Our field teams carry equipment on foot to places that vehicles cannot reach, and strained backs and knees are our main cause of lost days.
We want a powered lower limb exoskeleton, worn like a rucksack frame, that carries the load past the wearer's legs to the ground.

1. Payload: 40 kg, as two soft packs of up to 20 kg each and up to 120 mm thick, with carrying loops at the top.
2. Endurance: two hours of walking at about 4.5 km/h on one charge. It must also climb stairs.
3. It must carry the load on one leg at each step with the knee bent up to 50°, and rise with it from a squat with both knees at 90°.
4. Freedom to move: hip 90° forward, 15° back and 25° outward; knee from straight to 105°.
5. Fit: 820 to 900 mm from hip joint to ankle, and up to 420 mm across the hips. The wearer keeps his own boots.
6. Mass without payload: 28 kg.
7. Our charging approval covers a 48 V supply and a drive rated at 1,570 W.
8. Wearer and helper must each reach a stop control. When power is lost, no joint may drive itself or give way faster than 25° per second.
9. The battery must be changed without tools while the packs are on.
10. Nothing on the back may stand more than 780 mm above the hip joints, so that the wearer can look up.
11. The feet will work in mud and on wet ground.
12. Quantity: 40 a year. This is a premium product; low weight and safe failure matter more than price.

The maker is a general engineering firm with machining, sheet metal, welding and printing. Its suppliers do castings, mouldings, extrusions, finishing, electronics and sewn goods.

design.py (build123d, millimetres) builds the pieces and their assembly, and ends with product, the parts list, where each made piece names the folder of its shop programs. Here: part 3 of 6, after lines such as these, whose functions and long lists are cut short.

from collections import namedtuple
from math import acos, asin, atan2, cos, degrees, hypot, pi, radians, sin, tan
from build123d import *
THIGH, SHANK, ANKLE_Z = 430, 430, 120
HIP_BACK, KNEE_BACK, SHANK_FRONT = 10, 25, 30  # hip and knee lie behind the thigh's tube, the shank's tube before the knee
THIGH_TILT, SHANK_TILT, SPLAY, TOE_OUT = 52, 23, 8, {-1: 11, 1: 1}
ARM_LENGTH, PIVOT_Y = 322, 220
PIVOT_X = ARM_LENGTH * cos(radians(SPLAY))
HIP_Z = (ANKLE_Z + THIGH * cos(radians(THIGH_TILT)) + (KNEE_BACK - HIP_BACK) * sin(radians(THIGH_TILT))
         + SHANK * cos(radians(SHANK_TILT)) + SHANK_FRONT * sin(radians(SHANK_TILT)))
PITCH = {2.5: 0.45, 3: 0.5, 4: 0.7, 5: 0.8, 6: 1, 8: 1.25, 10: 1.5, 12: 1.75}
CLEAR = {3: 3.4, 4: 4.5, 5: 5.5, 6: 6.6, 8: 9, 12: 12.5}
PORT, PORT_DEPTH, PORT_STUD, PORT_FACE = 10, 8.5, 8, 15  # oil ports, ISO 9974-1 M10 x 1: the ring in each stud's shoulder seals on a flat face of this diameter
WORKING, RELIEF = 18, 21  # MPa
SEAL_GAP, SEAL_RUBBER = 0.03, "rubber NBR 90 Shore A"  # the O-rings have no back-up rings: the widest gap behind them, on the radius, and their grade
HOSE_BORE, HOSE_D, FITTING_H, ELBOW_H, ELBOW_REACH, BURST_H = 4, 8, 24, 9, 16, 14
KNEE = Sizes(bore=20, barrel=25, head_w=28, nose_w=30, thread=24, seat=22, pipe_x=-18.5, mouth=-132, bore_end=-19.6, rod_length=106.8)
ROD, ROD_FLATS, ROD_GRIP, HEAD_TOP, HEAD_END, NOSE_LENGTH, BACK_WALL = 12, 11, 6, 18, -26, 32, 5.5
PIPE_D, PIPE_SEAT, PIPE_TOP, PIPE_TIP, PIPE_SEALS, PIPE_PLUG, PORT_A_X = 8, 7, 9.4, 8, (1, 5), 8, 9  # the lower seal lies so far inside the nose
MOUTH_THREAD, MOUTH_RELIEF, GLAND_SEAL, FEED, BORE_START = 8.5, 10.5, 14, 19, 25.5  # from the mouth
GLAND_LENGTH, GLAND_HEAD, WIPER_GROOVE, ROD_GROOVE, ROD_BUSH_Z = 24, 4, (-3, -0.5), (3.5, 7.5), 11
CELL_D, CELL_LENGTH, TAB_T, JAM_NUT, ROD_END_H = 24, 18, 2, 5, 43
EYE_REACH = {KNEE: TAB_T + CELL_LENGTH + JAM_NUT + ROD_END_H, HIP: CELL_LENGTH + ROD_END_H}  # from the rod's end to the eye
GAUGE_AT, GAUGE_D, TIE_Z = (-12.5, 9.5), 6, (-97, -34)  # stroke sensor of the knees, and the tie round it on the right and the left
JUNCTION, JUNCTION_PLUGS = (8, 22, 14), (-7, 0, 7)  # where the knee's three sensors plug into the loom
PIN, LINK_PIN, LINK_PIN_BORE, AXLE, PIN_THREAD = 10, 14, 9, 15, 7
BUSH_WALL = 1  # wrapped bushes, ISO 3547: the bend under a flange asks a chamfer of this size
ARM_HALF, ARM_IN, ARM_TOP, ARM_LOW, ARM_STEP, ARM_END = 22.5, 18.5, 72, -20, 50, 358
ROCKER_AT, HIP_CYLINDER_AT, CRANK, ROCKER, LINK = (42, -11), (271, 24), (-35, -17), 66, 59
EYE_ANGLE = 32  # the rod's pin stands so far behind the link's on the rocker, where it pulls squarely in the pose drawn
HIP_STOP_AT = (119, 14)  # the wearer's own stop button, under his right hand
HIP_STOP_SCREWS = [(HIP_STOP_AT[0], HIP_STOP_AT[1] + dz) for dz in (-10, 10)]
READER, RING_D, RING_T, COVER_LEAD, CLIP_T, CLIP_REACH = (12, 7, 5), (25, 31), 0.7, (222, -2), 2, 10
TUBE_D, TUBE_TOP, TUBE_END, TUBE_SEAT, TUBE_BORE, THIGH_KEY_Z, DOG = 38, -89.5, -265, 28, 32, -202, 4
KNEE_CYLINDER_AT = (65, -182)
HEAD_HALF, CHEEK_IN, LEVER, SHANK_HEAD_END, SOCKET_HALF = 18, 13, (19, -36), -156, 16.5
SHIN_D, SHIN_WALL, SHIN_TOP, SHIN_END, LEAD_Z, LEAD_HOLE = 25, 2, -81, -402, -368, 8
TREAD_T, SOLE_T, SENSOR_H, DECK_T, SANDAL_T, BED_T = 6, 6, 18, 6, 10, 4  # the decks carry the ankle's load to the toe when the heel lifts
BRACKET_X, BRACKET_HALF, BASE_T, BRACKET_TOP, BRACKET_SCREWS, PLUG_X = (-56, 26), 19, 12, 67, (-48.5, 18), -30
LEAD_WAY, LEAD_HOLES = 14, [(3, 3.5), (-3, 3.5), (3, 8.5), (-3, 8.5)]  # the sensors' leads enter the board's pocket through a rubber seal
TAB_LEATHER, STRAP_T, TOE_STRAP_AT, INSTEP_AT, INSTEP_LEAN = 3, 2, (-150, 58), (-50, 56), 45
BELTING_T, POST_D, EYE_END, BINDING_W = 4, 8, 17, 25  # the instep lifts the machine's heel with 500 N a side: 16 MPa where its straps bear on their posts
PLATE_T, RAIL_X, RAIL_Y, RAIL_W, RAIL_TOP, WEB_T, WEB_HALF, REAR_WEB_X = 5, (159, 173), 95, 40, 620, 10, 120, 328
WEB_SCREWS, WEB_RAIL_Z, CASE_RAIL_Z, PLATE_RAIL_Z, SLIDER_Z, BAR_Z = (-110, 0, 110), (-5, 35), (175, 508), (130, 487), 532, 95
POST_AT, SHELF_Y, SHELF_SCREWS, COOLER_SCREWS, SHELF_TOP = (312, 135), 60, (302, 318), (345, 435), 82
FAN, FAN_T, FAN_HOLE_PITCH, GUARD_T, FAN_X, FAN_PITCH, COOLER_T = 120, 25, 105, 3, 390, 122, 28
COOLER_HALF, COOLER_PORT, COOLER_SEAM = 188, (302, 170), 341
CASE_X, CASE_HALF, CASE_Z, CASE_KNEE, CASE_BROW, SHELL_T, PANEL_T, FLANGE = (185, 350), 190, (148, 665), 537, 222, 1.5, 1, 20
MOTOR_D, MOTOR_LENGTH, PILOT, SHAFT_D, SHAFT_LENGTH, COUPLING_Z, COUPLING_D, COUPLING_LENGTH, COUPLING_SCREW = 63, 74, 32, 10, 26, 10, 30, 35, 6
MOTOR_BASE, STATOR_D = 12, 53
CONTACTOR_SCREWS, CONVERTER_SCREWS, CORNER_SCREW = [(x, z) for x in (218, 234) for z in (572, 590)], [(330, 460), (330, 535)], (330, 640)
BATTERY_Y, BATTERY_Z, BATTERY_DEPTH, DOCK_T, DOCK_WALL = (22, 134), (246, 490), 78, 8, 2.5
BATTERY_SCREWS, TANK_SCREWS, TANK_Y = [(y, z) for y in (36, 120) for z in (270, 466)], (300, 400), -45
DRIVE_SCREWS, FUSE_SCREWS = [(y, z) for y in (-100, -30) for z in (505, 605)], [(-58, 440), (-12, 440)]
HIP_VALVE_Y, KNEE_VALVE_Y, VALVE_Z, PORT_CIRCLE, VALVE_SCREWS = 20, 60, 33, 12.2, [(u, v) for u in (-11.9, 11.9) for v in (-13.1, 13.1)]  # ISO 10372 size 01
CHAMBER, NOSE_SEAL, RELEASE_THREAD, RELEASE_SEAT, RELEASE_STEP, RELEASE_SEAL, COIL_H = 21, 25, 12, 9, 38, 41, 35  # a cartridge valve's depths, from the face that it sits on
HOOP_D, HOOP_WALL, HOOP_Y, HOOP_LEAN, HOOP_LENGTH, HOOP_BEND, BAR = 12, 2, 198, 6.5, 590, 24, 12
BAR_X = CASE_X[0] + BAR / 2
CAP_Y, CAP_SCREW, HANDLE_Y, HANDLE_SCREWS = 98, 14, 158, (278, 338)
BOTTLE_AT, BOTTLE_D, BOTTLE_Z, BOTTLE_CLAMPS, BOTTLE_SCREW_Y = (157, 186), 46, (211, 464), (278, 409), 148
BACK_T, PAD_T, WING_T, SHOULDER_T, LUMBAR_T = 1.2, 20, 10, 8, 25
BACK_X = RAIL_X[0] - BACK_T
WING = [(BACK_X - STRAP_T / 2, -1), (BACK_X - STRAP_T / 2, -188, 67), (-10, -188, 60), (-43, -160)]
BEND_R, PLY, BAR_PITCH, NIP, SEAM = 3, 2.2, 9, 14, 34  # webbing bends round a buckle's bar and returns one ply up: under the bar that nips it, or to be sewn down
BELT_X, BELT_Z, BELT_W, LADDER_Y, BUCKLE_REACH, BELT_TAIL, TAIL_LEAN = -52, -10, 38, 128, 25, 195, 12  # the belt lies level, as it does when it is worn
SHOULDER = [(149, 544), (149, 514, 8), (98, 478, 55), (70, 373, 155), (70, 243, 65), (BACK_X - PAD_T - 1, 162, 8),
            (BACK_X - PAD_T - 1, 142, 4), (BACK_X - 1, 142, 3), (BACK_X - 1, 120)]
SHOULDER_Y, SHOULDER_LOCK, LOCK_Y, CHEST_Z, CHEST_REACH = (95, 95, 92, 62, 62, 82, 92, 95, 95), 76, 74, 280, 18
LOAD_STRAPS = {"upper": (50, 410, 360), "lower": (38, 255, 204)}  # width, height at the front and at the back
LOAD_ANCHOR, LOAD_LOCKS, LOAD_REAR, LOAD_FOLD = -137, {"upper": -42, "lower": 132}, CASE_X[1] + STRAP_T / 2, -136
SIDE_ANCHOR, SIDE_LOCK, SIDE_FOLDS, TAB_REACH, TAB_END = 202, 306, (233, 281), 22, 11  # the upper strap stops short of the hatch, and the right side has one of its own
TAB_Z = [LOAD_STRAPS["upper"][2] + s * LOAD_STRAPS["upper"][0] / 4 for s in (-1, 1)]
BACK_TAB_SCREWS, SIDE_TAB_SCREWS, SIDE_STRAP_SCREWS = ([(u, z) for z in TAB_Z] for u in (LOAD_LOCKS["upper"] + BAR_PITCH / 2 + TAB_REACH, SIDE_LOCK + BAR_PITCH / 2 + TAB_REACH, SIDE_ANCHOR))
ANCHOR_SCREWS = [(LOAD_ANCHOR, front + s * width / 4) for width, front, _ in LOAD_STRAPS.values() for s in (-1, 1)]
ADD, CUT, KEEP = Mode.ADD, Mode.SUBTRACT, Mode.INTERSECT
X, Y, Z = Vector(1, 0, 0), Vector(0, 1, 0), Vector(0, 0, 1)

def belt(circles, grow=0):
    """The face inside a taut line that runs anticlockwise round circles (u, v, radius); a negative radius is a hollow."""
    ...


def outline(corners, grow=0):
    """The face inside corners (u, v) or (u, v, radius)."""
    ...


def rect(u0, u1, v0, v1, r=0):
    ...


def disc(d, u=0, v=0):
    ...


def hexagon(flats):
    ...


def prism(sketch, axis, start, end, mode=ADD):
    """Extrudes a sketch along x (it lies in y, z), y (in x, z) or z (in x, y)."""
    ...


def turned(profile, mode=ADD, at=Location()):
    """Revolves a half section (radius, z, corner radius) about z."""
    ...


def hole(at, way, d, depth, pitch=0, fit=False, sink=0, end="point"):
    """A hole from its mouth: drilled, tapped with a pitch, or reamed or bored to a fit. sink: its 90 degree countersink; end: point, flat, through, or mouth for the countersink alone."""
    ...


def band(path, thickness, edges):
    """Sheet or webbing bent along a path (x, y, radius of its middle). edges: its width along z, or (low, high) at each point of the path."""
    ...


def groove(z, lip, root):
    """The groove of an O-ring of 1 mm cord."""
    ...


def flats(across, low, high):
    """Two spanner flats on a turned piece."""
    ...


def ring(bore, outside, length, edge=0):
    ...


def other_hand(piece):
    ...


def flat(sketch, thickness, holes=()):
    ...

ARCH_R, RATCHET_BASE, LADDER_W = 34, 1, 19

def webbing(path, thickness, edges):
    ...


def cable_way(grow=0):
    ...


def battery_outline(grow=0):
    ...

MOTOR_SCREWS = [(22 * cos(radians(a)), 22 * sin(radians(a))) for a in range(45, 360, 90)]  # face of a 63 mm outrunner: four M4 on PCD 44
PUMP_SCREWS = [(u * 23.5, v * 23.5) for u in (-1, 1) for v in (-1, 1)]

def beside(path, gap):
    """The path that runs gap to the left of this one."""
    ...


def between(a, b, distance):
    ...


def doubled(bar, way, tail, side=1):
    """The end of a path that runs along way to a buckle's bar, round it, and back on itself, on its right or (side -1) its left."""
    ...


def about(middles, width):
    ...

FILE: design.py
def make_belt_strap():
    _, start, bend, end = beside(WING, STRAP_T)
    front = bend[1] + (end[1] - bend[1]) * (BELT_X - bend[0]) / (end[0] - bend[0])
    return webbing([(85, start[1]), bend, (BELT_X, front, 6), *doubled((BELT_X, -LADDER_Y - BAR_PITCH / 2), Y, 17, -1)], STRAP_T, about([0] * 2, 50) + about([0] * 6, 38))


def make_left_belt_front():
    """One straight length of webbing, sewn round the buckle's bar and threaded through the adjuster. Its tail falls over in a slanted fold and ends in a hem.
    Drawn right in; each tail lets out 190 mm, and the belt then reaches 400 from the lumbar pad."""
    y, x, slant = BAR_PITCH / 2 - LADDER_Y, BELT_X - PLY, 45 + TAIL_LEAN / 2
    run, half, rise, t = BELT_W / 2 / tan(radians(slant)), BELT_W / 2 / sin(radians(slant)), pi * BEND_R / tan(radians(slant)), STRAP_T / 2
    path = [*doubled((BELT_X, -BUCKLE_REACH), Y, 22, -1)[::-1], *doubled((BELT_X, y), -Y, NIP + 5)]
    start = Pos(x, y + NIP + 6 + run, BELT_Z)
    roll = start * Pos(-BEND_R, 0, 0) * Rot(-90 - slant, 0, 0)
    tail = roll * Pos(-BEND_R, 0, rise) * Rot(90 - slant, 0, 0)
    with BuildPart() as fold:
        sweep(Plane.XZ * rect(BEND_R - 2 * t, BEND_R + 2 * t, -half, half), Edge.make_helix(2 * rise, rise, BEND_R, lefthand=True), is_frenet=True)
        prism(Rot(0, 0, 90) * (disc(2 * (BEND_R + t)) - disc(2 * (BEND_R - t))), "z", -BELT_W, BELT_W, KEEP)
    with BuildPart() as strap:
        add(band(path, STRAP_T, about([BELT_Z] * len(path), BELT_W)))
        for place, s in ((start, -1), (tail, 1)):
            mitre = outline([(s * (run + 1), -BELT_W / 2), (s * (run + 1), BELT_W / 2), (s * run, BELT_W / 2), (-s * run, -BELT_W / 2)])
            extrude(place * (Plane.YZ * mitre), t, both=True)
        add(roll * fold.part)
        add(tail * band([(0, run + 1), *doubled((0, BELT_TAIL), Y, 22, -1)], STRAP_T, BELT_W))
    return strap.part


def make_right_belt_front():
    return other_hand(make_left_belt_front())


def make_chest_tail():
    return flat(rect(0, 210, -10, 10, 1), STRAP_T)


LOWER_RUN = Vector(*SHOULDER[5][:2]) - Vector(*SHOULDER[4][:2])
SHOULDER_SCREWS = [(SHOULDER[0][0], SLIDER_Z), (SHOULDER[-1][0], PLATE_RAIL_Z[0])]


def screwed_webbing(path, middles, x, z):
    with BuildPart() as strap:
        add(band(path, STRAP_T, about(middles, 25)))
        prism(disc(CLEAR[4], z, RAIL_Y), "x", x - STRAP_T, x + STRAP_T, CUT)
    return strap.part


def make_left_shoulder_webbing():
    """Drawn right in: its tail runs back from the lower adjuster, under the keepers, to the upper. Let out, it makes the loop 800 long."""
    bar = SHOULDER_LOCK - BAR_PITCH / 2
    nip = [between(*SHOULDER[4:6], bar - NIP - 3), *doubled(between(*SHOULDER[4:6], bar), LOWER_RUN, NIP + 3)]
    top, *bends = beside(SHOULDER, -PLY)[1:5]
    path = [*SHOULDER[:5], *nip, *bends[::-1], between(top, bends[0], 12)]
    return screwed_webbing(path, [*SHOULDER_Y[:5], *[LOCK_Y] * 6, *SHOULDER_Y[4:0:-1]], *SHOULDER_SCREWS[0])


def make_left_shoulder_anchor():
    loop = doubled(between(*SHOULDER[4:6], SHOULDER_LOCK + BAR_PITCH / 2), -LOWER_RUN, 21, -1)
    return screwed_webbing([*SHOULDER[:4:-1], between(*SHOULDER[4:6], SHOULDER_LOCK + BAR_PITCH), *loop], [*SHOULDER_Y[:4:-1], *[LOCK_Y] * 6], *SHOULDER_SCREWS[1])


def make_right_shoulder_anchor():
    return other_hand(make_left_shoulder_anchor())


def make_right_shoulder_webbing():
    return other_hand(make_left_shoulder_webbing())


def shoulder_layer(gap, thickness):
    _, top, *bends, low = beside(SHOULDER, gap + thickness / 2)[:6]
    edges = [(y - half, y + half) for y, half in zip((95, 92, 62, 62, 74), (24, 28, 32, 32, 26))]
    return webbing([between(top, bends[0], 24), *bends, between(bends[-1], low, 56)], thickness, edges)


def make_left_shoulder_facing():
    return shoulder_layer(STRAP_T / 2, STRAP_T)


def make_right_shoulder_facing():
    return other_hand(make_left_shoulder_facing())


def make_left_shoulder_pad():
    return shoulder_layer(1.5 * STRAP_T, SHOULDER_T)


def make_right_shoulder_pad():
    return other_hand(make_left_shoulder_pad())


def keeper(half, width):
    """Sewn down at both ends, it bridges the shoulder webbing and its tail."""
    rise = STRAP_T + PLY
    return webbing([(-half, 0), (-24, 0, BEND_R), (-20, rise, BEND_R), (20, rise, BEND_R), (24, 0, BEND_R), (half, 0)], STRAP_T, width)


def make_pad_band():
    return keeper(32, 14)


def make_pad_keeper():
    return keeper(31, 24)

def make_chest_strap():
    """One half: sewn to its shoulder strap and threaded through the buckle, with 170 mm of tail that runs back round the side."""
    x, rear = SHOULDER[3][0], BACK_X - 1.5 * STRAP_T
    over = x - STRAP_T - PLY
    tail = [(x - PLY, -38, BEND_R), (over, -44, BEND_R), (over, -100, 8), (BACK_X - PAD_T, -107, 10), (rear, -107, BEND_R), (rear, -130)]
    return webbing([(x, -49), *doubled((x, -CHEST_REACH), Y, 0, -1)[:-1], *tail], STRAP_T, 38)


def hoop_x(z):
    return BAR_X + (z - BAR_Z) * tan(radians(HOOP_LEAN))


OVER_HOOP, OVER_CASE = HOOP_Y + (HOOP_D + STRAP_T) / 2, CASE_HALF + STRAP_T / 2


def folded(at, way, out, ends):
    """A tail that runs along way from a point, and is folded to and fro between these distances, each ply farther out."""
    corners = [Vector(*at) + way * end + out * (2 * BEND_R * (k + ply)) for k, end in enumerate(ends) for ply in (0, 1)]
    return [*[(p.X, p.Y, BEND_R) for p in corners[:-2]], (corners[-2].X, corners[-2].Y)]


def load_strap(name, folds):
    """From its screws round the left side and through the buckle. Its tail lies folded on hook and loop: 245 mm and more for each pack 120 thick that it holds."""
    width, front, back = LOAD_STRAPS[name]
    x0, x = CASE_X[0] - STRAP_T / 2, hoop_x(front)
    path = [(x0, LOAD_ANCHOR + TAB_END), (x0, -OVER_CASE, 4), (x - 8, -OVER_HOOP, 8), (x + 10, -OVER_HOOP, 8), (LOAD_REAR, -OVER_CASE, 4),
            *doubled((LOAD_REAR, LOAD_LOCKS[name] - BAR_PITCH / 2), Y, 0)[:-1], *folded((LOAD_REAR + PLY, 0), Y, X, folds)]
    with BuildPart() as strap:
        add(band(path, STRAP_T, about([front, front, front - 6, front - 8, *[back] * (len(path) - 4)], width)))
        for y, z in ANCHOR_SCREWS:
            prism(disc(CLEAR[4], y, z), "x", x0 - STRAP_T, x0 + STRAP_T, CUT)
    return strap.part


def make_side_load_strap():
    """For the top of the right pack. Unused, it is stowed behind the hoop's leg"""
    width, _, z = LOAD_STRAPS["upper"]
    path = [(SIDE_ANCHOR - TAB_END, OVER_CASE), *doubled((SIDE_LOCK - BAR_PITCH / 2, OVER_CASE), X, 0, -1)[:-1], *folded((0, OVER_CASE + PLY), X, Y, 3 * SIDE_FOLDS)]
    with BuildPart() as strap:
        add(band(path, STRAP_T, about([z] * len(path), width)))
        for at in SIDE_STRAP_SCREWS:
            prism(disc(CLEAR[4], *at), "y", CASE_HALF, CASE_HALF + STRAP_T, CUT)
    return strap.part


def make_buckle_tab():
    """Doubled round a buckle's bar; both plies are screwed to the case, on which the lower one spreads out"""
    length, (width, _, level) = TAB_REACH + TAB_END, LOAD_STRAPS["upper"]
    with BuildPart() as tab:
        add(band([(0, length), *doubled((0, 0), -Y, length, -1)], STRAP_T, about([0], width + 16) + about([0] * 5, width)))
        for z in TAB_Z:
            prism(disc(CLEAR[4], TAB_REACH, z - level), "x", -STRAP_T, PLY + STRAP_T, CUT)
    return tab.part


def make_lower_buckle_strap():
    """On the right side, sewn round the hoop's leg and round the buckle's bar"""
    width, front, back = LOAD_STRAPS["lower"]
    x, r = hoop_x(front), (OVER_HOOP - OVER_CASE) / 2
    eye = [(x + 22 + SEAM, OVER_HOOP - PLY), (x + 22, OVER_HOOP - PLY, 4), (x + 10, OVER_CASE, 4), (x - 10.5, OVER_CASE, r), (x - 10.5, OVER_HOOP, r), (x + 26 + SEAM, OVER_HOOP, 8)]
    path = [*eye, (LOAD_REAR, OVER_CASE, 4), *doubled((LOAD_REAR, LOAD_LOCKS["lower"] + BAR_PITCH / 2), -Y, SEAM + 9, -1)]
    return webbing(path, STRAP_T, about([front] * 6 + [back] * 6, width))


def make_upper_load_strap():
    return load_strap("upper", 2 * (LOAD_FOLD, LOAD_LOCKS["upper"] - 26))


def make_lower_load_strap():
    return load_strap("lower", (LOAD_FOLD, LOAD_LOCKS["lower"] - 34))


def make_load_loop():
    x = LOAD_REAR + STRAP_T
    return webbing([(x, 375), (x, 335, 30), (386, 255, 60), (394, 176, 8), (x, 186, 6), (x, 220)], STRAP_T, 38)


def make_arm_strap():
    y, low, top = ARM_HALF + 1, ARM_LOW - 1, ARM_TOP + 1
    return webbing([(y, 24), (y, top, 3), (-y, top, 7), (-y, low - 22, 10), (y, low - 22, 10), (y, 23)], STRAP_T, 50)


# ---- Bought parts, to their outside sizes
def solid_of(profile):
    with BuildPart() as part:
        turned(profile)
    return part.part


def screw(d, length, head):
    with BuildPart() as part:
        turned([(0, -length), (d / 2 - 0.6 * PITCH[d], -length), (d / 2, 0.6 * PITCH[d] - length), *head, (0, head[-1][1])])
        prism(hexagon(0.62 * d), "z", head[-1][1] - 0.4 * d, head[-1][1], CUT)
    return part.part


def button_screw(d, length):
    return screw(d, length, [(d / 2, 0), (0.95 * d, 0), (0.95 * d, 0.08 * d), (0.86 * d, 0.22 * d), (0.39 * d, 0.55 * d)])


def cap_screw(d, length):
    r = {3: 5.5, 4: 7, 5: 8.5, 6: 10, 12: 18}[d] / 2
    return screw(d, length, [(d / 2, 0), (r, 0), (r, 0.9 * d), (r - 0.08 * d, d)])


def sunk_screw(d, length):
    return screw(d, length, [(d / 2, -0.62 * d), (1.12 * d, 0)])


def make_tapping_screw():
    return solid_of([(0, -32), (0.35, -32), (1.75, -29.2), (1.75, 0), (3.3, 0), (3.3, 1.7), (2.2, 2.9), (0, 2.9)])


def socket_screw(profile, flats):
    """A headless screw with a hexagon socket in its top."""
    with BuildPart() as part:
        turned(profile)
        prism(hexagon(flats), "z", profile[-1][1] - flats, profile[-1][1], CUT)
    return part.part


def make_dog_screw():
    return socket_screw([(0, 0), (DOG / 2, 0), (DOG / 2, 1.5), (3, 1.5), (3, 8), (0, 8)], 3)


def make_stop_screw():
    return socket_screw([(0, 0), (3.5, 0), (5, 1.5), (5, 16), (0, 16)], 5)


def make_flanged_screw():
    return screw(5, 6, [(2.5, 0), (5.9, 0), (5.9, 0.9), (4.3, 1.1), (2, 2.75)])


def make_pipe_plug():
    return socket_screw([(0, -PIPE_PLUG), (3.4, -PIPE_PLUG), (4, 0.6 - PIPE_PLUG), (4, 0), (0, 0)], 4)


def clinch_nut(d, shank, body, height):
    return solid_of([(d / 2, -0.9), (shank / 2, -0.9), (shank / 2, 0), (body / 2, 0), (body / 2, height), (d / 2, height)])


def rivet(grip, d=4):
    head = [(d / 2, 0), (0.875 * d, 0), (0.6 * d, 0.4 * d), (0, 0.6 * d)]
    return solid_of([*[(r, -grip - z) for r, z in head[::-1]], *head])


def dowel(d, length):
    return ring(0, d + 0.01, length, d / 10)  # m6


def hex_nut(d, flats, height):
    with BuildPart() as nut:
        prism(hexagon(flats), "z", 0, height)
        prism(disc(d), "z", 0, height, CUT)
    return nut.part


def lock_nut(d, flats, height):
    with BuildPart() as nut:
        add(hex_nut(d, flats, height))
        turned([(d / 2, height), (0.47 * flats, height), (0.47 * flats, height + 1.1), (0.4 * flats, height + 1.8), (d / 2, height + 1.8)])
    return nut.part


def o_ring(bore, cord):
    with BuildPart() as seal:
        Torus((bore + cord) / 2, cord / 2)
    return seal.part


def flanged_bush(bore, outside, length, rim, rim_t, bend=0, root=0):
    """The flange stands on z = 0; bend is the radius between it and the bore, root the one under it."""
    return solid_of([(bore / 2 + 0.01, rim_t - length), (outside / 2 - 0.2, rim_t - length), (outside / 2, rim_t - length + 0.6), (outside / 2, 0, root), (rim / 2, 0), (rim / 2, rim_t),
                     (bore / 2 + 0.01, rim_t, bend)])


def composite_bush(bore, length):
    """Rolled from strip, with a flange, ISO 3547."""
    return flanged_bush(bore, bore + 2 * BUSH_WALL, length, bore + 8, BUSH_WALL, 2 * BUSH_WALL, BUSH_WALL)


def make_rod_end():
    with BuildPart() as eye:
        prism(disc(26), "y", -5.25, 5.25)
        prism(disc(15), "z", 11, ROD_END_H)
        prism(hexagon(17), "z", ROD_END_H - 6.5, ROD_END_H)
        prism(disc(10), "z", ROD_END_H - 20, ROD_END_H, CUT)
        Sphere(9.55, mode=CUT)
    return eye.part


def make_rod_end_ball():
    with BuildPart() as ball:
        Sphere(9.52)
        prism(rect(-10, 10, -10, 10), "y", -7, 7, KEEP)
        prism(disc(PIN + 0.01), "y", -7, 7, CUT)
    return ball.part


def make_load_cell():
    r, low = CELL_D / 2, -CELL_LENGTH
    with BuildPart() as cell:
        turned([(0, low - 18), (5, low - 18), (5, low), (r - 3, low), (r, low + 1.5), (r, -1.5), (r - 3, 0), (4, 0), (4, 12), (0, 12)])
        flats(22, low, 0)
    return cell.part


def make_stroke_sensor():
    return ring(3.1, GAUGE_D, HEAD_END - KNEE.mouth - NOSE_LENGTH)


STUD = [(PORT / 2, -PORT_STUD), (PORT / 2, 0), (6.95, 0)]  # ISO 9974-2, with its sealing ring pressed flush in the shoulder


def make_hose_fitting():
    with BuildPart() as fitting:
        turned([(HOSE_BORE / 2, -PORT_STUD), *STUD, (6.95, 2), (5.5, 2), (5.5, FITTING_H), (HOSE_BORE / 2, FITTING_H)])
        prism(hexagon(14), "z", 1.5, 9)
        prism(disc(HOSE_BORE), "z", 0, 9, CUT)
    return fitting.part


def make_hose_elbow():
    """Its hose leaves along +y."""
    with BuildPart() as elbow:
        turned([(0, -PORT_STUD), *STUD, (6.95, 15), (0, 15)])
        prism(disc(10, 0, ELBOW_H), "y", 0, ELBOW_REACH)
        prism(disc(HOSE_BORE + 0.5), "z", -PORT_STUD, 11.5, CUT)
        prism(disc(HOSE_BORE, 0, ELBOW_H), "y", 0, ELBOW_REACH, CUT)
    return elbow.part


def ported(profile, bore=0):
    """A part that screws into an oil port, with its outside (radius, z) above the port's face."""
    return solid_of([(bore / 2, -PORT_STUD), *STUD[:2], *profile, (bore / 2, profile[-1][1])])


NOSE_LAND, WAIST = PIPE_SEAT / 2 - SEAL_GAP, 2.2
COIL = [(10, 5), (10, COIL_H - 4), (6, COIL_H - 4), (6, COIL_H)]  # it comes off for the spanner


def valve_nose(seal):
    """The tip of a cartridge valve, with its O-ring so far below the manifold's face, and the waist round which the oil passes."""
    r, end = NOSE_LAND, -seal - 3
    return [(0, end), (r - 0.4, end), (r, end + 0.4), *groove(-seal, r, 2.7), (r, 3 - seal), (WAIST, 4 - seal)]


def cartridge(stem, d, top):
    """stem and top: its outside (radius, z) below the thread d and above the hexagon."""
    with BuildPart() as valve:
        turned([*stem, (stem[-1][0], -PORT_STUD - 1), (d / 2 - 1, -PORT_STUD), (d / 2, -PORT_STUD), (d / 2, 5), *top, (0, top[-1][1])])
        prism(hexagon({PORT: 14, RELEASE_THREAD: 17}[d]), "z", 0, 5)
    return valve.part


def make_relief_valve():
    return cartridge(valve_nose(NOSE_SEAL), PORT, [(6.9, 5), (6.9, 30), (4, 30), (4, 38)])


def solenoid_valve():
    return cartridge(valve_nose(NOSE_SEAL), PORT, COIL)


def make_hip_release_valve():
    r = RELEASE_SEAT / 2 - SEAL_GAP
    land = [(WAIST, -NOSE_SEAL - 3.5), (r, -NOSE_SEAL - 2.5), *groove(-NOSE_SEAL, r, 3.7), (r, 3 - NOSE_SEAL), (WAIST + 0.6, 4 - NOSE_SEAL)]
    return cartridge([*valve_nose(RELEASE_SEAL), *land], RELEASE_THREAD, COIL)


def make_burst_valve():
    with BuildPart() as valve:
        prism(disc(PORT), "z", -PORT_STUD, 0)
        prism(hexagon(14), "z", 0, BURST_H)
        prism(disc(PORT), "z", BURST_H - PORT_DEPTH, BURST_H, CUT)
        prism(disc(HOSE_BORE), "z", -PORT_STUD, BURST_H, CUT)
    return valve.part


def unit(x, y, z, r, holes=()):
    """A cased unit between the limits x, y and z, with its tapped holes (at, way, d, depth)."""
    with BuildPart() as case:
        prism(rect(*x, *y, r), "z", *z)
        for at, way, d, depth in holes:
            hole(at, way, d, depth, end="flat")
    return case.part


def make_servo_valve():
    with BuildPart() as valve:
        prism(rect(-19, 19, -19.5, 19.5, 4), "z", 0, 16)
        prism(rect(-17, 17, -8.5, 8.5, 6), "z", 16, 38)
        for u, v in VALVE_SCREWS:
            prism(disc(CLEAR[4], u, v), "z", 0, 16, CUT)
        for k in range(4):
            hole((PORT_CIRCLE / 2 * cos(k * pi / 2), PORT_CIRCLE / 2 * sin(k * pi / 2), 0), Z, 3.5, 6, end="flat")
    return valve.part


MOTOR_HOLES = [((x, y, 0), -Z, 4, 8) for x, y in MOTOR_SCREWS]


def make_servo_motor():
    with BuildPart() as motor:
        turned([(SHAFT_D / 2 + 0.05, 5 - MOTOR_LENGTH), (STATOR_D / 2, 5 - MOTOR_LENGTH), (STATOR_D / 2, -MOTOR_BASE), (MOTOR_D / 2, -MOTOR_BASE), (MOTOR_D / 2, 0, 2),
                (PILOT / 2 - 0.015, 0), (PILOT / 2 - 0.015, 2), (SHAFT_D / 2 + 0.05, 2)])
        for thread_hole in MOTOR_HOLES:
            hole(*thread_hole, end="flat")
    return motor.part


SHAFT_FLAT = SHAFT_D / 2 - 1


def make_motor_shaft():
    """With the can of magnets that turns round the stator."""
    floor, rim = 4.9 - MOTOR_LENGTH, -MOTOR_BASE - 0.5
    with BuildPart() as shaft:
        turned([(0, -MOTOR_LENGTH), (MOTOR_D / 2, -MOTOR_LENGTH, 2), (MOTOR_D / 2, rim), (STATOR_D / 2 + 0.5, rim), (STATOR_D / 2 + 0.5, floor), (SHAFT_D / 2, floor), (SHAFT_D / 2, SHAFT_LENGTH), (0, SHAFT_LENGTH)])
        prism(rect(SHAFT_FLAT, SHAFT_D, -6, 6), "z", COUPLING_Z, SHAFT_LENGTH, CUT)  # flat for the coupling's set screw
    return shaft.part


COUPLING_HOLES = [((COUPLING_D / 2, 0, COUPLING_SCREW), -X, 4, COUPLING_D / 2 - SHAFT_FLAT)]


def make_coupling():
    seat, length = SHAFT_LENGTH - COUPLING_Z, COUPLING_LENGTH
    with BuildPart() as coupling:
        turned([(SHAFT_D / 2, 0), (COUPLING_D / 2, 0), (COUPLING_D / 2, length), (4, length), (4, seat), (SHAFT_D / 2, seat)])
        prism(rect(3.25, 5, -4, 4), "z", seat, length)  # drives the flat on the pump's shaft
        hole(*COUPLING_HOLES[0], end="flat")
    return coupling.part


def make_pump_shaft():
    with BuildPart() as shaft:
        prism(disc(8), "z", -24, 19.9)
        prism(rect(3.2, 5, -4, 4), "z", -24, -6.5, CUT)
    return shaft.part


def make_piston_pump():
    with BuildPart() as pump:
        prism(rect(-29.5, 29.5, -29.5, 29.5, 5), "z", 0, 8)
        prism(disc(46), "z", 8, 68)
        prism(disc(31.97), "z", -4, 0)
        prism(disc(8.1), "z", -4, 20, CUT)
        for x, y in PUMP_SCREWS:
            prism(disc(CLEAR[5], x, y), "z", 0, 8, CUT)
        for z in (30, 54):
            prism(disc(12, 0, z), "y", 15, 40)  # hose unions
        prism(Pos(0, 54) * hexagon(14), "x", 15, 36)  # its own relief valve, from outlet to inlet
    return pump.part


TANK_HOLES = [((0, 0, z), X, 5, 10) for z in TANK_SCREWS]


def make_reservoir():
    with BuildPart() as tank:
        turned([(0, 250), (6, 250), (6, 262), (38, 262, 12), (38, 440, 12), (6, 440), (6, 452), (0, 452)], at=Pos(46, 0, 0))
        for at, way, d, depth in TANK_HOLES:
            prism(disc(16, 0, at[2]), "x", 0, 14)
            hole(at, way, d, depth, end="flat")
    return tank.part


def make_accumulator():
    r, (low, top) = BOTTLE_D / 2, BOTTLE_Z
    return solid_of([(0, low - 22), (5, low - 22), (5, low - 14), (7, low - 14), (7, low), (r, low, 15), (r, top, 20), (0, top)])


def make_safety_block():
    low = BOTTLE_Z[0] - 14
    with BuildPart() as block:
        prism(rect(-9, 9, -9, 9, 2), "z", low - 32, low)
        prism(rect(-12, 22, -20, 14, 5), "z", low - 76, low - 36)
        prism(disc(14), "z", low - 36, low - 32)
        prism(disc(12, 0, low - 15), "y", -18, -9)
        prism(disc(PORT), "z", low - 9, low, CUT)
    return block.part


FAN_HOLES = [(u * FAN_HOLE_PITCH / 2, v * FAN_HOLE_PITCH / 2) for u in (-1, 1) for v in (-1, 1)]
FAN_SCREWS = (FAN_HOLES[0], FAN_HOLES[3])
COOLER_HOLES = [*[((x, s * SHELF_Y, 0), Z, 5, 8) for x in COOLER_SCREWS for s in (-1, 1)],
                *[((FAN_X + u, k * FAN_PITCH + v, COOLER_T), -Z, 4, 10) for k in (-1, 0, 1) for u, v in FAN_SCREWS]]


def make_oil_cooler():
    with BuildPart() as cooler:
        prism(rect(FAN_X - 63, FAN_X + 63, -COOLER_HALF, COOLER_HALF, 4), "z", 0, COOLER_T)
        for k in (-1, 0, 1):
            for x in range(-36, 37, 12):
                prism(rect(FAN_X + x - 3, FAN_X + x + 3, k * FAN_PITCH - 44, k * FAN_PITCH + 44), "z", 0, COOLER_T, CUT)
        for s in (-1, 1):
            end, (x, y), z = s * COOLER_HALF, COOLER_PORT, COOLER_T / 2
            prism(rect(x, COOLER_SEAM, s * (y - 12), end, 2), "z", 0, COOLER_T)  # port block
            hole((x, s * y, z), X, HOSE_D, 10, end="flat")
            prism(disc(17, x + 12, z) - disc(13, x + 12, z) + Pos(x + 12, z) * hexagon(6), "y", end - 3 * s, end, CUT)  # its plug
            prism(rect(COOLER_SEAM, COOLER_SEAM + 1.5, end - 2 * s, end), "z", 0, COOLER_T, CUT)
            for dz in (-6, 4):
                prism(disc(5.5, COOLER_SEAM + 9, z + dz) - Pos(COOLER_SEAM + 9, z + dz) * hexagon(2.5), "y", end, end + 1.5 * s)  # the end cover's screws
        for thread_hole in COOLER_HOLES:
            hole(*thread_hole, end="flat")
    return cooler.part


def make_floor_grommet():
    with BuildPart() as grommet:
        prism(cable_way(1.5), "z", -2, SHELL_T + 2)
        prism(cable_way(2), "z", 0, SHELL_T, CUT)
        prism(cable_way(), "z", 0, SHELL_T)
        prism(cable_way(-2), "z", -2, SHELL_T + 2, CUT)
    return grommet.part


def make_tube_grommet():
    with BuildPart() as grommet:
        prism(disc(LEAD_HOLE), "x", -SHIN_D / 2, 4 - SHIN_D / 2)
        prism(disc(SHIN_D), "z", -LEAD_HOLE, LEAD_HOLE, KEEP)
        prism(disc(6.2), "x", -SHIN_D / 2, 0, CUT)
    return grommet.part


def make_cable_clip():
    """About its screw; the cable runs along x."""
    with BuildPart() as clip:
        prism(disc(8.4, CLIP_REACH, 4.2), "x", -5, 5)
        prism(rect(-5, CLIP_REACH, 0, CLIP_T), "x", -5, 5)
        prism(disc(6, CLIP_REACH, 4.2), "x", -5, 5, CUT)
        prism(disc(CLEAR[4]), "z", 0, CLIP_T, CUT)
    return clip.part


def make_cable_tie():
    """Round a knee's barrel, its stroke sensor and its pipe."""
    bundle = [(0, 0, KNEE.barrel / 2), (*GAUGE_AT, GAUGE_D / 2), (KNEE.pipe_x, 0, PIPE_D / 2)]
    return flat(belt(bundle, 1) + rect(-2.5, 2.5, -KNEE.barrel / 2 - 4, 0, 1) - belt(bundle), 3.5)


def axial_fan(size, pitch):
    hub, half = 0.2 * size + 18, size / 2
    with BuildPart() as fan:
        for z in (0, FAN_T - 4):
            prism(rect(-half, half, -half, half, 5), "z", z, z + 4)
        prism(disc(size - 1), "z", 0, FAN_T)
        prism(disc(size - 4.4), "z", 0, FAN_T, CUT)
        prism(disc(hub), "z", 0, FAN_T - 1)
        prism(rect(1 - half, half - 1, -2, 2), "z", 0, 3)
        prism(rect(-2, 2, 1 - half, half - 1), "z", 0, 3)
        for k in range(7):
            add(Rot(0, 0, 360 / 7 * k) * Pos((size + hub - 18) / 4, 0, 14) * Rot(35, 0, 0) * Box((size - hub) / 2 - 1, size / 5, 1.5, mode=Mode.PRIVATE))
        for u, v in [(u * pitch / 2, v * pitch / 2) for u in (-1, 1) for v in (-1, 1)]:
            prism(disc(9, u, v), "z", 0, FAN_T)
            prism(disc(4.3, u, v), "z", 0, FAN_T, CUT)
    return fan.part


def make_fan_guard():
    with BuildPart() as guard:
        prism(rect(-FAN / 2, FAN / 2, -FAN / 2, FAN / 2, 5), "z", 0, GUARD_T)
        for d in range(116, 30, -16):
            prism(disc(d) - disc(d - 11), "z", 0, GUARD_T, CUT)
        for angle in (45, -45):
            prism(Rot(0, 0, angle) * rect(-FAN / 2, FAN / 2, -2, 2), "z", 0, GUARD_T)
        for u, v in FAN_HOLES:
            prism(disc(CLEAR[4], u, v), "z", 0, GUARD_T, CUT)
    return guard.part


BATTERY_END, BATTERY_MIDDLE = DOCK_T + BATTERY_DEPTH, (sum(BATTERY_Y) / 2, sum(BATTERY_Z) / 2)


def make_battery():
    y, z = BATTERY_MIDDLE
    with BuildPart() as pack:
        prism(battery_outline(), "x", DOCK_T, BATTERY_END)
        prism(rect(DOCK_T, BATTERY_END + 34, z - 56, z + 56, 12) - rect(0, BATTERY_END + 26, z - 48, z + 48, 6), "y", y - 10, y + 10)  # handle
    return pack.part


def make_battery_dock():
    """Guides the battery onto its contacts; two latches close behind it."""
    y, z = BATTERY_MIDDLE
    with BuildPart() as dock:
        prism(battery_outline(DOCK_WALL), "x", 0, 56)
        prism(rect(BATTERY_Y[0] - 14, BATTERY_Y[0], 452, 482), "x", 0, 30)  # terminals
        prism(battery_outline(0.03), "x", DOCK_T, 56, CUT)
        prism(battery_outline(-4), "x", 3, DOCK_T, CUT)
        prism(rect(y - 44, y + 44, z - 86, z + 86, 10), "x", 0, 3, CUT)
        prism(rect(20, 80, z - 76, z + 76, 10), "y", 0, 2 * y, CUT)
        for edge, s in zip(BATTERY_Z, (-1, 1)):
            latch = [(56, 0.5), (BATTERY_END + 0.03, 0.5), (BATTERY_END + 0.03, -0.8), (BATTERY_END + 6, 1.5), (BATTERY_END + 6, DOCK_WALL), (56, DOCK_WALL)]
            prism(outline([(x, edge + s * out) for x, out in latch]), "y", y - 15, y + 15)
        for p in BATTERY_SCREWS:
            prism(disc(CLEAR[4], *p), "x", 0, 3, CUT)
    return dock.part


def make_main_switch():
    """Its case lies behind the panel, below z = 0."""
    with BuildPart() as switch:
        prism(rect(-14.5, 14.5, -8.75, 8.75), "z", -20, 0)
        prism(disc(12), "z", 0, 12)
        turned([(0, 0), (2, 0), (3, 19), (2, 21.5), (0, 21.5)], at=Pos(0, 0, 8) * Rot(0, -13, 0))
        for x in (-9.5, 0):
            prism(rect(x - 0.4, x + 0.4, -3.15, 3.15), "z", -28, -20)
    return switch.part


SWITCH_GUARD_T = 1.5


def make_switch_guard():
    """Its two cheeks stand higher than the toggle."""
    t = SWITCH_GUARD_T
    with BuildPart() as guard:
        prism(outline([(-12, 0), (12, 0), (12, 32, 8), (-12, 32, 8)]), "y", -12 - t, 12 + t)
        prism(rect(-12, 12, t, 40, t), "x", -12, 12, CUT)
        prism(disc(12.2), "z", 0, t, CUT)
    return guard.part


CONTACTOR_HOLES = [((x, 0, z), Y, 4, 8) for x, z in CONTACTOR_SCREWS]
CONVERTER_HOLES = [((x, 0, z), Y, 4, 8) for x, z in CONVERTER_SCREWS]
DRIVE_HOLES = [((0, y, z), -X, 4, 8) for y, z in DRIVE_SCREWS]
FUSE_HOLES = [((0, y, z), -X, 4, 8) for y, z in FUSE_SCREWS]
HIP_STOP_HOLES = [((x, 0, z), Y, 4, 8) for x, z in HIP_STOP_SCREWS]
SENSOR_HOLES = [((0, 0, SENSOR_H), -Z, 5, 8)]


def make_foot_sensor():
    return solid_of([(0, -5.5), (2.5, -5.5), (2.5, 0), (12.5, 0), (12.5, 13), (7, 15), (7, SENSOR_H), (2.5, SENSOR_H), (2.5, SENSOR_H - 8), (0, SENSOR_H - 8)])


def make_stop_button():
    return solid_of([(0, -42), (11, -42), (11, 0), (15, 0), (15, 8), (9, 8), (9, 16), (20, 16), (20, 24), (13, 30), (0, 30)])


def make_hip_stop_button():
    """On the arm's outer wall; its mushroom faces forward."""
    x, z = HIP_STOP_AT
    with BuildPart() as button:
        add(unit((x - 27, x + 19), (0, 32), (z - 16, z + 16), 3, HIP_STOP_HOLES))
        turned([(0, 0), (7, 0), (7, 8), (15, 8), (15, 14), (10, 19), (0, 19)], at=Plane((x - 27, 16, z), z_dir=-X).location)
    return button.part


def make_knee_junction():
    """On the back of the cylinder's head: three keyed sockets below, and the loom's above."""
    with BuildPart() as junction:
        prism(rect(0, JUNCTION[0], -JUNCTION[1] / 2, JUNCTION[1] / 2, 1), "z", 0, JUNCTION[2])
        for y, z in [*[(y, -8) for y in JUNCTION_PLUGS], (0, JUNCTION[2])]:
            prism(disc(6, JUNCTION[0] / 2, y), "z", z, z + 8)
    return junction.part


def make_handle():
    half = (HANDLE_SCREWS[1] - HANDLE_SCREWS[0]) / 2
    with BuildPart() as handle:
        add(Rot(90, 0, 0) * band([(-half - 9, 1.5), (8 - half, 1.5, 3), (15 - half, 20, 9), (half - 15, 20, 9), (half - 8, 1.5, 3), (half + 9, 1.5)], 3, 24))
        for s in (-1, 1):
            prism(disc(CLEAR[4], s * half), "z", 0, 3, CUT)
    return handle.part


def make_eye_bolt():
    with BuildPart() as eye:
        turned([(0, -9), (3, -9), (3, 0), (8.5, 0), (8.5, 3), (4, 7), (0, 7)])
        add(Pos(0, 0, 17) * Rot(90, 0, 0) * o_ring(18, 5))
    return eye.part


def make_snap_hook():
    """Hangs from its upper bend, about the origin."""
    with BuildPart() as hook:
        sweep(Plane((0, -8, -20), z_dir=Z) * disc(5), Pos(0, 0, -10.5) * (Plane.YZ * belt([(0, 2.5, 8), (0, -42, 8)])).outer_wire())
    return hook.part


def make_snap_shackle():
    """About its ring, which lies in x, y; the bow lies along x and leans up out of that plane."""
    with BuildPart() as shackle:
        add(o_ring(21, 3.5))
        bow = Pos(12.2, 0, 0) * Rot(0, -8, 0)
        turned([(0, -3), (3.5, -3, 1), (3.5, 6), (2, 7), (2, 12), (0, 12)], at=bow * Rot(0, 90, 0))  # swivel
        extrude(bow * (belt([(16, 0, 5.5), (38, -4, 13)]) - belt([(24, -1.4, 3), (38, -4, 8)])), 2, both=True)
        turned([(0, 0), (1.5, 0), (1.5, 10), (3.5, 11), (3.5, 19, 2), (0, 19)], at=bow * Pos(48.5, -4, 0) * Rot(0, 0, -30) * Rot(0, 90, 0))  # release pin
    return shackle.part


def frame_buckle(length, width, slots):
    with BuildPart() as buckle:
        prism(rect(-length / 2, length / 2, -width / 2, width / 2, 5), "z", 0, 4)
        for a, b in slots:
            prism(rect(a, b, 4 - width / 2, width / 2 - 4, 1.5), "z", 0, 4, CUT)
    return buckle.part


def make_tail_keeper():
    """Stands astride the shoulder webbing and its tail."""
    top = PLY + STRAP_T / 2 + 0.2
    with BuildPart() as frame:
        add(Pos(0, 0, top) * frame_buckle(26, 34, [(-9, -2), (2, 9)]))
        for s in (-1, 1):
            prism(rect(-8, 8, s * 13.5, s * 17), "z", -STRAP_T / 2, top)
    return frame.part


def barred_frame(width, bars, nips):
    """Two sides, the bars that webbing goes round, and the raised ones that nip a tail. The webbing's middle arrives on z = 0."""
    half, ends = width / 2 + 0.75, bars + nips
    for s in (-1, 1):
        prism(rect(min(ends) - 3, max(ends) + 3, 0, 8, 3), "y", s * half, s * (half + 3))
    for x in ends:
        prism(disc(2 * BEND_R - STRAP_T, x, BEND_R + PLY * (x in nips)), "y", -half, half)


def ladder_lock(width):
    with BuildPart() as buckle:
        barred_frame(width, [-BAR_PITCH / 2, BAR_PITCH / 2], [BAR_PITCH / 2 + NIP])
    return buckle.part


def release_buckle(reach, nips):
    with BuildPart() as buckle:
        barred_frame(38, [-reach, reach], nips)
        prism(rect(5 - reach, reach - 5, -22, 22), "z", -1, 9)
        for s in (-1, 1):
            prism(disc(22, 0, s * 27), "z", -1, 9, CUT)
        prism(rect(reach - 10, reach - 9.4, -25, 25), "z", 7, 9, CUT)
    return buckle.part


def make_ratchet_buckle():
    with BuildPart() as buckle:
        prism(outline([(-15, 0), (15, 0), (19, 9, 3), (2, 14, 6), (-15, 9, 3)]), "y", -14, 14)
        prism(rect(-20, 20, RATCHET_BASE, RATCHET_BASE + STRAP_T), "y", -10, 10, CUT)
        prism(rect(-8, 3, RATCHET_BASE, 20), "y", -10, 10, CUT)
    return buckle.part


def make_binding_post():
    """A sleeve nut; its flat head lies against the boot."""
    with BuildPart() as post:
        turned([(3, -2 * BELTING_T), (POST_D / 2, -2 * BELTING_T), (POST_D / 2, 0), (8.5, 0), (8.5, 1.8, 1.2), (0, 1.8), (0, -0.8), (3, -0.8)])
        prism(hexagon(4), "z", -0.8, 1.8, CUT)
    return post.part


def make_binding_keeper():
    """An elastic loop round the strap, whose outside lies on x = 0."""
    with BuildPart() as loop:
        prism(rect(-BELTING_T - 1.5, 1.5, -BINDING_W / 2 - 2.5, BINDING_W / 2 + 2.5, 2) - rect(-BELTING_T, 0, -BINDING_W / 2, BINDING_W / 2), "y", -2, 2)
    return loop.part


def make_lead_seal():
    """Slides down into the base's wall, and the bracket squeezes it."""
    with BuildPart() as seal:
        prism(rect(-LEAD_WAY / 2, LEAD_WAY / 2, -1.5, 1.5), "z", 0, BASE_T)
        for s in (-1, 1):
            prism(rect(-LEAD_WAY / 2 - 2, LEAD_WAY / 2 + 2, s * 1.5, s * 2.7), "z", 0, BASE_T)
        for x, z in LEAD_HOLES:
            prism(disc(2.5, x, z), "y", -3, 3, CUT)
    return seal.part


def make_bite_valve():
    """On the end of the drinking tube, with a three-armed handle."""
    with BuildPart() as valve:
        prism(belt([(*turn((0, -reach), -60 * k), r) for k, (reach, r) in enumerate(3 * [(18, 4), (20, -11)])]), "z", 6, 9)
        turned([(4.5, -6), (6, -6), (6, 6), (0, 6), (0, 0), (4.5, 0)])
    return valve.part


def make_e_clip():
    return flat(disc(11) - disc(5) - rect(-6, 0, -2.05, 2.05), 0.7)


# ---- Where each copy lies, on which body, and how it goes in. Screws, studs and the ankles' caps go in with threadlocker
TRUNK = Pos(0, 0, HIP_Z)
SIDES = {"left": -1, "right": 1}
PLACES, BODIES, JOINS, JOINTS, LOOPS, STOPS, DRIVES, SLINGS, FLOWS, STEPS = {}, {"trunk": []}, [], [], [], [], [], [], [], [[]]


def point(frame, p=(0, 0, 0)):
    return list((frame * Pos(*p)).position)


def heading(frame, way):
    return list((frame * Pos(*way)).position - frame.position)


def facing(frame, at, z, x=None):
    return frame * Plane(at, x_dir=x, z_dir=z).location


def lay(name, body, place):
    PLACES.setdefault(name, []).append(place)
    BODIES.setdefault(body, []).append(copy := f"{name}-{len(PLACES[name])}")
    return copy


def step(copies, frame, way, travel, **how):
    STEPS[-1].append({"put": copies, **how} if "in_place" in how or "path" in how or not STEPS[-1] else {"put": copies, "from": heading(frame, way), "travel": travel, **how})


def put(name, body, place, way=Z, travel=40, join=None, **how):
    """One copy, which comes from the direction way of its own axes. join: (kind, copies that it is joined to)."""
    copy = lay(name, body, place)
    step([copy], place, way, travel, **how)
    JOINS.extend([copy, other, join[0]] for other in (join or [0])[1:])
    return copy


def put_all(name, body, places, travel=20, way=Z, join=None):
    """Copies that go in side by side, such as the screws of a cover."""
    copies = [lay(name, body, place) for place in places]
    step(copies, places[0], way, travel)
    JOINS.extend([copy, other, join[0]] for copy in copies for other in (join or [0])[1:])
    return copies

def begin():
    STEPS.append([])


def finish(name, frame=None, way=Z, travel=100, **how):
    """Ends a group that was built aside, and puts it in."""
    steps = STEPS.pop()
    STEPS[-1].append({"group": name, "steps": steps})
    first = not any("put" in s for s in STEPS[-1])
    STEPS[-1].append({"put": ["@" + name]} if first else {"put": ["@" + name], **({"from": heading(frame, way), "travel": travel} if frame else {}), **how})


def joint(name, kind, on, moves, frame, at, axis, **more):
    JOINTS.append({"name": name, "type": kind, "on": on, "moves": moves, "at": point(frame, at), "axis": heading(frame, axis), **more})


def toward(frame, a, b, axis):
    """A frame at a (x, z) whose x, or whose -z, points at b."""
    angle = degrees(atan2(b[1] - a[1], b[0] - a[0]))
    return frame * Pos(a[0], 0, a[1]) * Rot(0, -angle - (90 if axis == "-z" else 0), 0)


def turn(p, angle):
    return p[0] * cos(radians(angle)) + p[1] * sin(radians(angle)), p[1] * cos(radians(angle)) - p[0] * sin(radians(angle))


def span(a, b):
    return hypot(b[0] - a[0], b[1] - a[1])


def rocker_tip(hip):
    crank = turn(CRANK, THIGH_TILT + hip)
    reach = span(ROCKER_AT, crank)
    angle = atan2(crank[1] - ROCKER_AT[1], crank[0] - ROCKER_AT[0]) - acos((ROCKER**2 + reach**2 - LINK**2) / (2 * ROCKER * reach))
    return ROCKER_AT[0] + ROCKER * cos(angle), ROCKER_AT[1] + ROCKER * sin(angle)


def rocker_eye(hip):
    tip = rocker_tip(hip)
    return tuple(a + v for a, v in zip(ROCKER_AT, turn((tip[0] - ROCKER_AT[0], tip[1] - ROCKER_AT[1]), EYE_ANGLE)))


def lever_tip(knee):
    return tuple(k + v for k, v in zip((KNEE_BACK, -THIGH), turn(LEVER, -THIGH_TILT - SHANK_TILT - knee)))


CRANK_AT, ROCKER_TIP, EYE_AT, LEVER_AT = turn(CRANK, THIGH_TILT), rocker_tip(0), rocker_eye(0), lever_tip(0)


def hip_stroke(angle):
    """How far the piston rod runs out from the pose to bend the joint by an angle."""
    return round(span(HIP_CYLINDER_AT, rocker_eye(angle)) - span(HIP_CYLINDER_AT, EYE_AT), 2)


def knee_stroke(angle):
    return round(span(KNEE_CYLINDER_AT, lever_tip(angle)) - span(KNEE_CYLINDER_AT, LEVER_AT), 2)


def raised(side):
    return {side + " hip rod": hip_stroke(25)}


def drive(name, by, area, speed):
    """A cylinder on the side that carries the load, at the working pressure and at the relief valve's. speed: what the pump's 4.2 L/min gives its piston; the accumulator feeds those that move at the same time."""
    DRIVES.append({"joint": name, "by": list(by), "rated": round(WORKING * area, -1), "peak": round(RELIEF * area, -1), "speed": speed, "brake": False})


def flow(frame, inlet, outlet):
    FLOWS.append({"of": "oil", "bar": 10 * RELIEF, "in": point(frame, inlet), "out": point(frame, outlet), "bore": 2})


def frames(s):
    arm = TRUNK * Pos(PIVOT_X, s * PIVOT_Y, 0) * Rot(0, 0, -s * SPLAY) * Pos(-ARM_LENGTH, 0, 0)
    knuckle = arm * Rot(0, THIGH_TILT, 0)
    thigh = knuckle * Pos(-HIP_BACK, 0, 0)
    shank = thigh * Pos(KNEE_BACK, 0, -THIGH) * Rot(0, -THIGH_TILT - SHANK_TILT, 0)
    shin = shank * Pos(-SHANK_FRONT, 0, 0)
    foot = shin * Pos(0, 0, -SHANK) * Rot(0, SHANK_TILT, 0) * Rot(0, 0, -s * TOE_OUT[s]) * Pos(0, 0, -ANKLE_Z)
    return dict(arm=arm, knuckle=knuckle, thigh=thigh, shank=shank, shin=shin, foot=foot, hip_barrel=toward(arm, HIP_CYLINDER_AT, EYE_AT, "-z") * Rot(0, 0, 180),
                knee_barrel=toward(thigh, KNEE_CYLINDER_AT, LEVER_AT, "-z"))


def fit_pin(name, body, frame, at, half, inward, axle=False):
    """A headed pin from the inner side, and its screw from the outer."""
    outside = facing(frame, (at[0], -inward.Y * half, at[1]), -inward)
    pin = put(name, body, facing(frame, (at[0], inward.Y * half, at[1]), -inward), -Z, 2 * half + 5)
    if axle:
        put("Axle cap", body, outside, travel=10)
        put("Countersunk screw M5x12", body, outside * Pos(0, 0, 2.5), travel=15)
    else:
        put("Flanged screw M5x6", body, outside, travel=15)
    return pin


def fit_bushes(frame, at, half, housing, body, ring_side):
    """A pivot's two bushes, whose flanges take the side thrust, and the encoder's ring round one of them."""
    face = lambda way: facing(frame, (at[0], way.Y * half, at[1]), way)
    for way in (Y, -Y):
        put("Flanged bush 15x12", body, face(way), travel=15, join=("press", housing))
    put("Encoder ring", body, face(ring_side), travel=8, join=("glue", housing))


def lay_cylinder(name, c, frame, length, eye_body, inward):
    """Builds one cylinder aside; gives its body and its piston."""
    barrel, rod, end, knee = name + " barrel", name + " rod", EYE_REACH[c] - length, c is KNEE
    own = lambda piece: piece if knee else "Hip " + piece.lower()
    body = put(own("Cylinder body"), barrel, frame)
    for way in (Y, -Y):
        put("Flanged bush 10x9", barrel, facing(frame, way * (c.head_w / 2), way), travel=12, join=("press", body))
    begin()
    put(own("Transfer pipe"), barrel, frame * Pos(c.pipe_x, 0, 0))
    for seal, z, way in (("O-ring 6x1", PIPE_SEALS[0], Z), ("O-ring 5x1", c.mouth + NOSE_LENGTH - PIPE_SEALS[1], -Z)):
        put(seal, barrel, frame * Pos(c.pipe_x, 0, z), way, 14)
    finish(name + " pipe", frame, Z, 145)
    put("Pipe plug", barrel, facing(frame, (c.pipe_x, 0, c.mouth), -Z), travel=12)
    begin()
    shoulder = frame * Pos(0, 0, end + c.rod_length)
    put(own("Piston rod"), rod, frame * Pos(0, 0, end))
    head = put("Knee piston" if knee else "Hip piston", rod, shoulder, travel=22)  # anaerobic sealant locks its thread and shuts it against the oil
    put(own("Guide band"), rod, shoulder * Pos(0, 0, 2), -Z, 130, in_place="opened")
    put(own("Piston seal"), rod, shoulder * Pos(0, 0, 8.95), travel=18)
    finish(name + " piston", frame, -Z, 120)
    begin()
    mouth = frame * Pos(0, 0, c.mouth)
    seat = put(own("Gland"), barrel, mouth)
    put("Wrapped bush 12x12", barrel, mouth * Pos(0, 0, ROD_BUSH_Z), travel=16, join=("press", seat))
    put(f"O-ring {c.seat - 3}x1.5", barrel, mouth * Pos(0, 0, GLAND_SEAL), travel=14)
    put("Rod seal", barrel, mouth * Pos(0, 0, ROD_GROOVE[0] + 0.6), -Z, 16)
    put("Wiper", barrel, mouth * Pos(0, 0, WIPER_GROOVE[0]), -Z, 10)
    finish(name + " gland", frame, -Z, 115)
    bleed = facing(mouth, (c.seat / 2 + BACK_WALL, 0, FEED), X)
    put("Bonded seal", barrel, bleed, travel=6)
    put("Button screw M5x6", barrel, bleed * Pos(0, 0, 1), travel=10)
    if knee:
        put("Stroke sensor", barrel, mouth * Pos(*GAUGE_AT, NOSE_LENGTH), (-1, 1, 0), 20, join=("glue", body))
        put("Knee junction", barrel, frame * Pos(c.seat / 2 + BACK_WALL, 0, HEAD_END), X, 10, join=("glue", body))
        tab = put("Sensor tab", rod, frame * Pos(0, 0, end - TAB_T), -Z, 10)
    put("Load cell", rod, frame * Pos(0, 0, end - TAB_T * knee), -Z, 18)
    if knee:
        put("Jam nut", rod, frame * Pos(0, 0, ROD_END_H - length), -Z, 22)
    eye = frame * Pos(0, 0, -length)
    step([lay("Rod end", rod, eye), lay("Rod end ball", eye_body, eye)], eye, -Z, 22)
    if knee:  # once all is tight, the piston rod is turned until its tab lies under the sensor
        put("Stroke sensor rod", rod, frame * Pos(*GAUGE_AT, end - TAB_T), -Z, 125, join=("glue", tab))
        put("Burst valve", barrel, frame * Pos(PORT_A_X, 0, HEAD_TOP), travel=12)
        put("Cable tie", barrel, frame * Pos(0, 0, TIE_Z[inward.Y > 0]), join=("tie", body), in_place="tied")
    for x, z in ((PORT_A_X, HEAD_TOP + BURST_H * knee), (c.pipe_x, HEAD_TOP)):
        put("Hose fitting" if knee else "Hose elbow", barrel, frame * Pos(x, 0, z) * Rot(0, 0, 90 + 90 * inward.Y), travel=12)
    if name == "left knee":
        flow(frame, (PORT_A_X, 0, HEAD_TOP + BURST_H + 20), (0, 0, c.bore_end - 1))
        flow(frame, (c.pipe_x, 0, HEAD_TOP + 20), (9.5, 0, c.mouth + FEED))
    return body, head
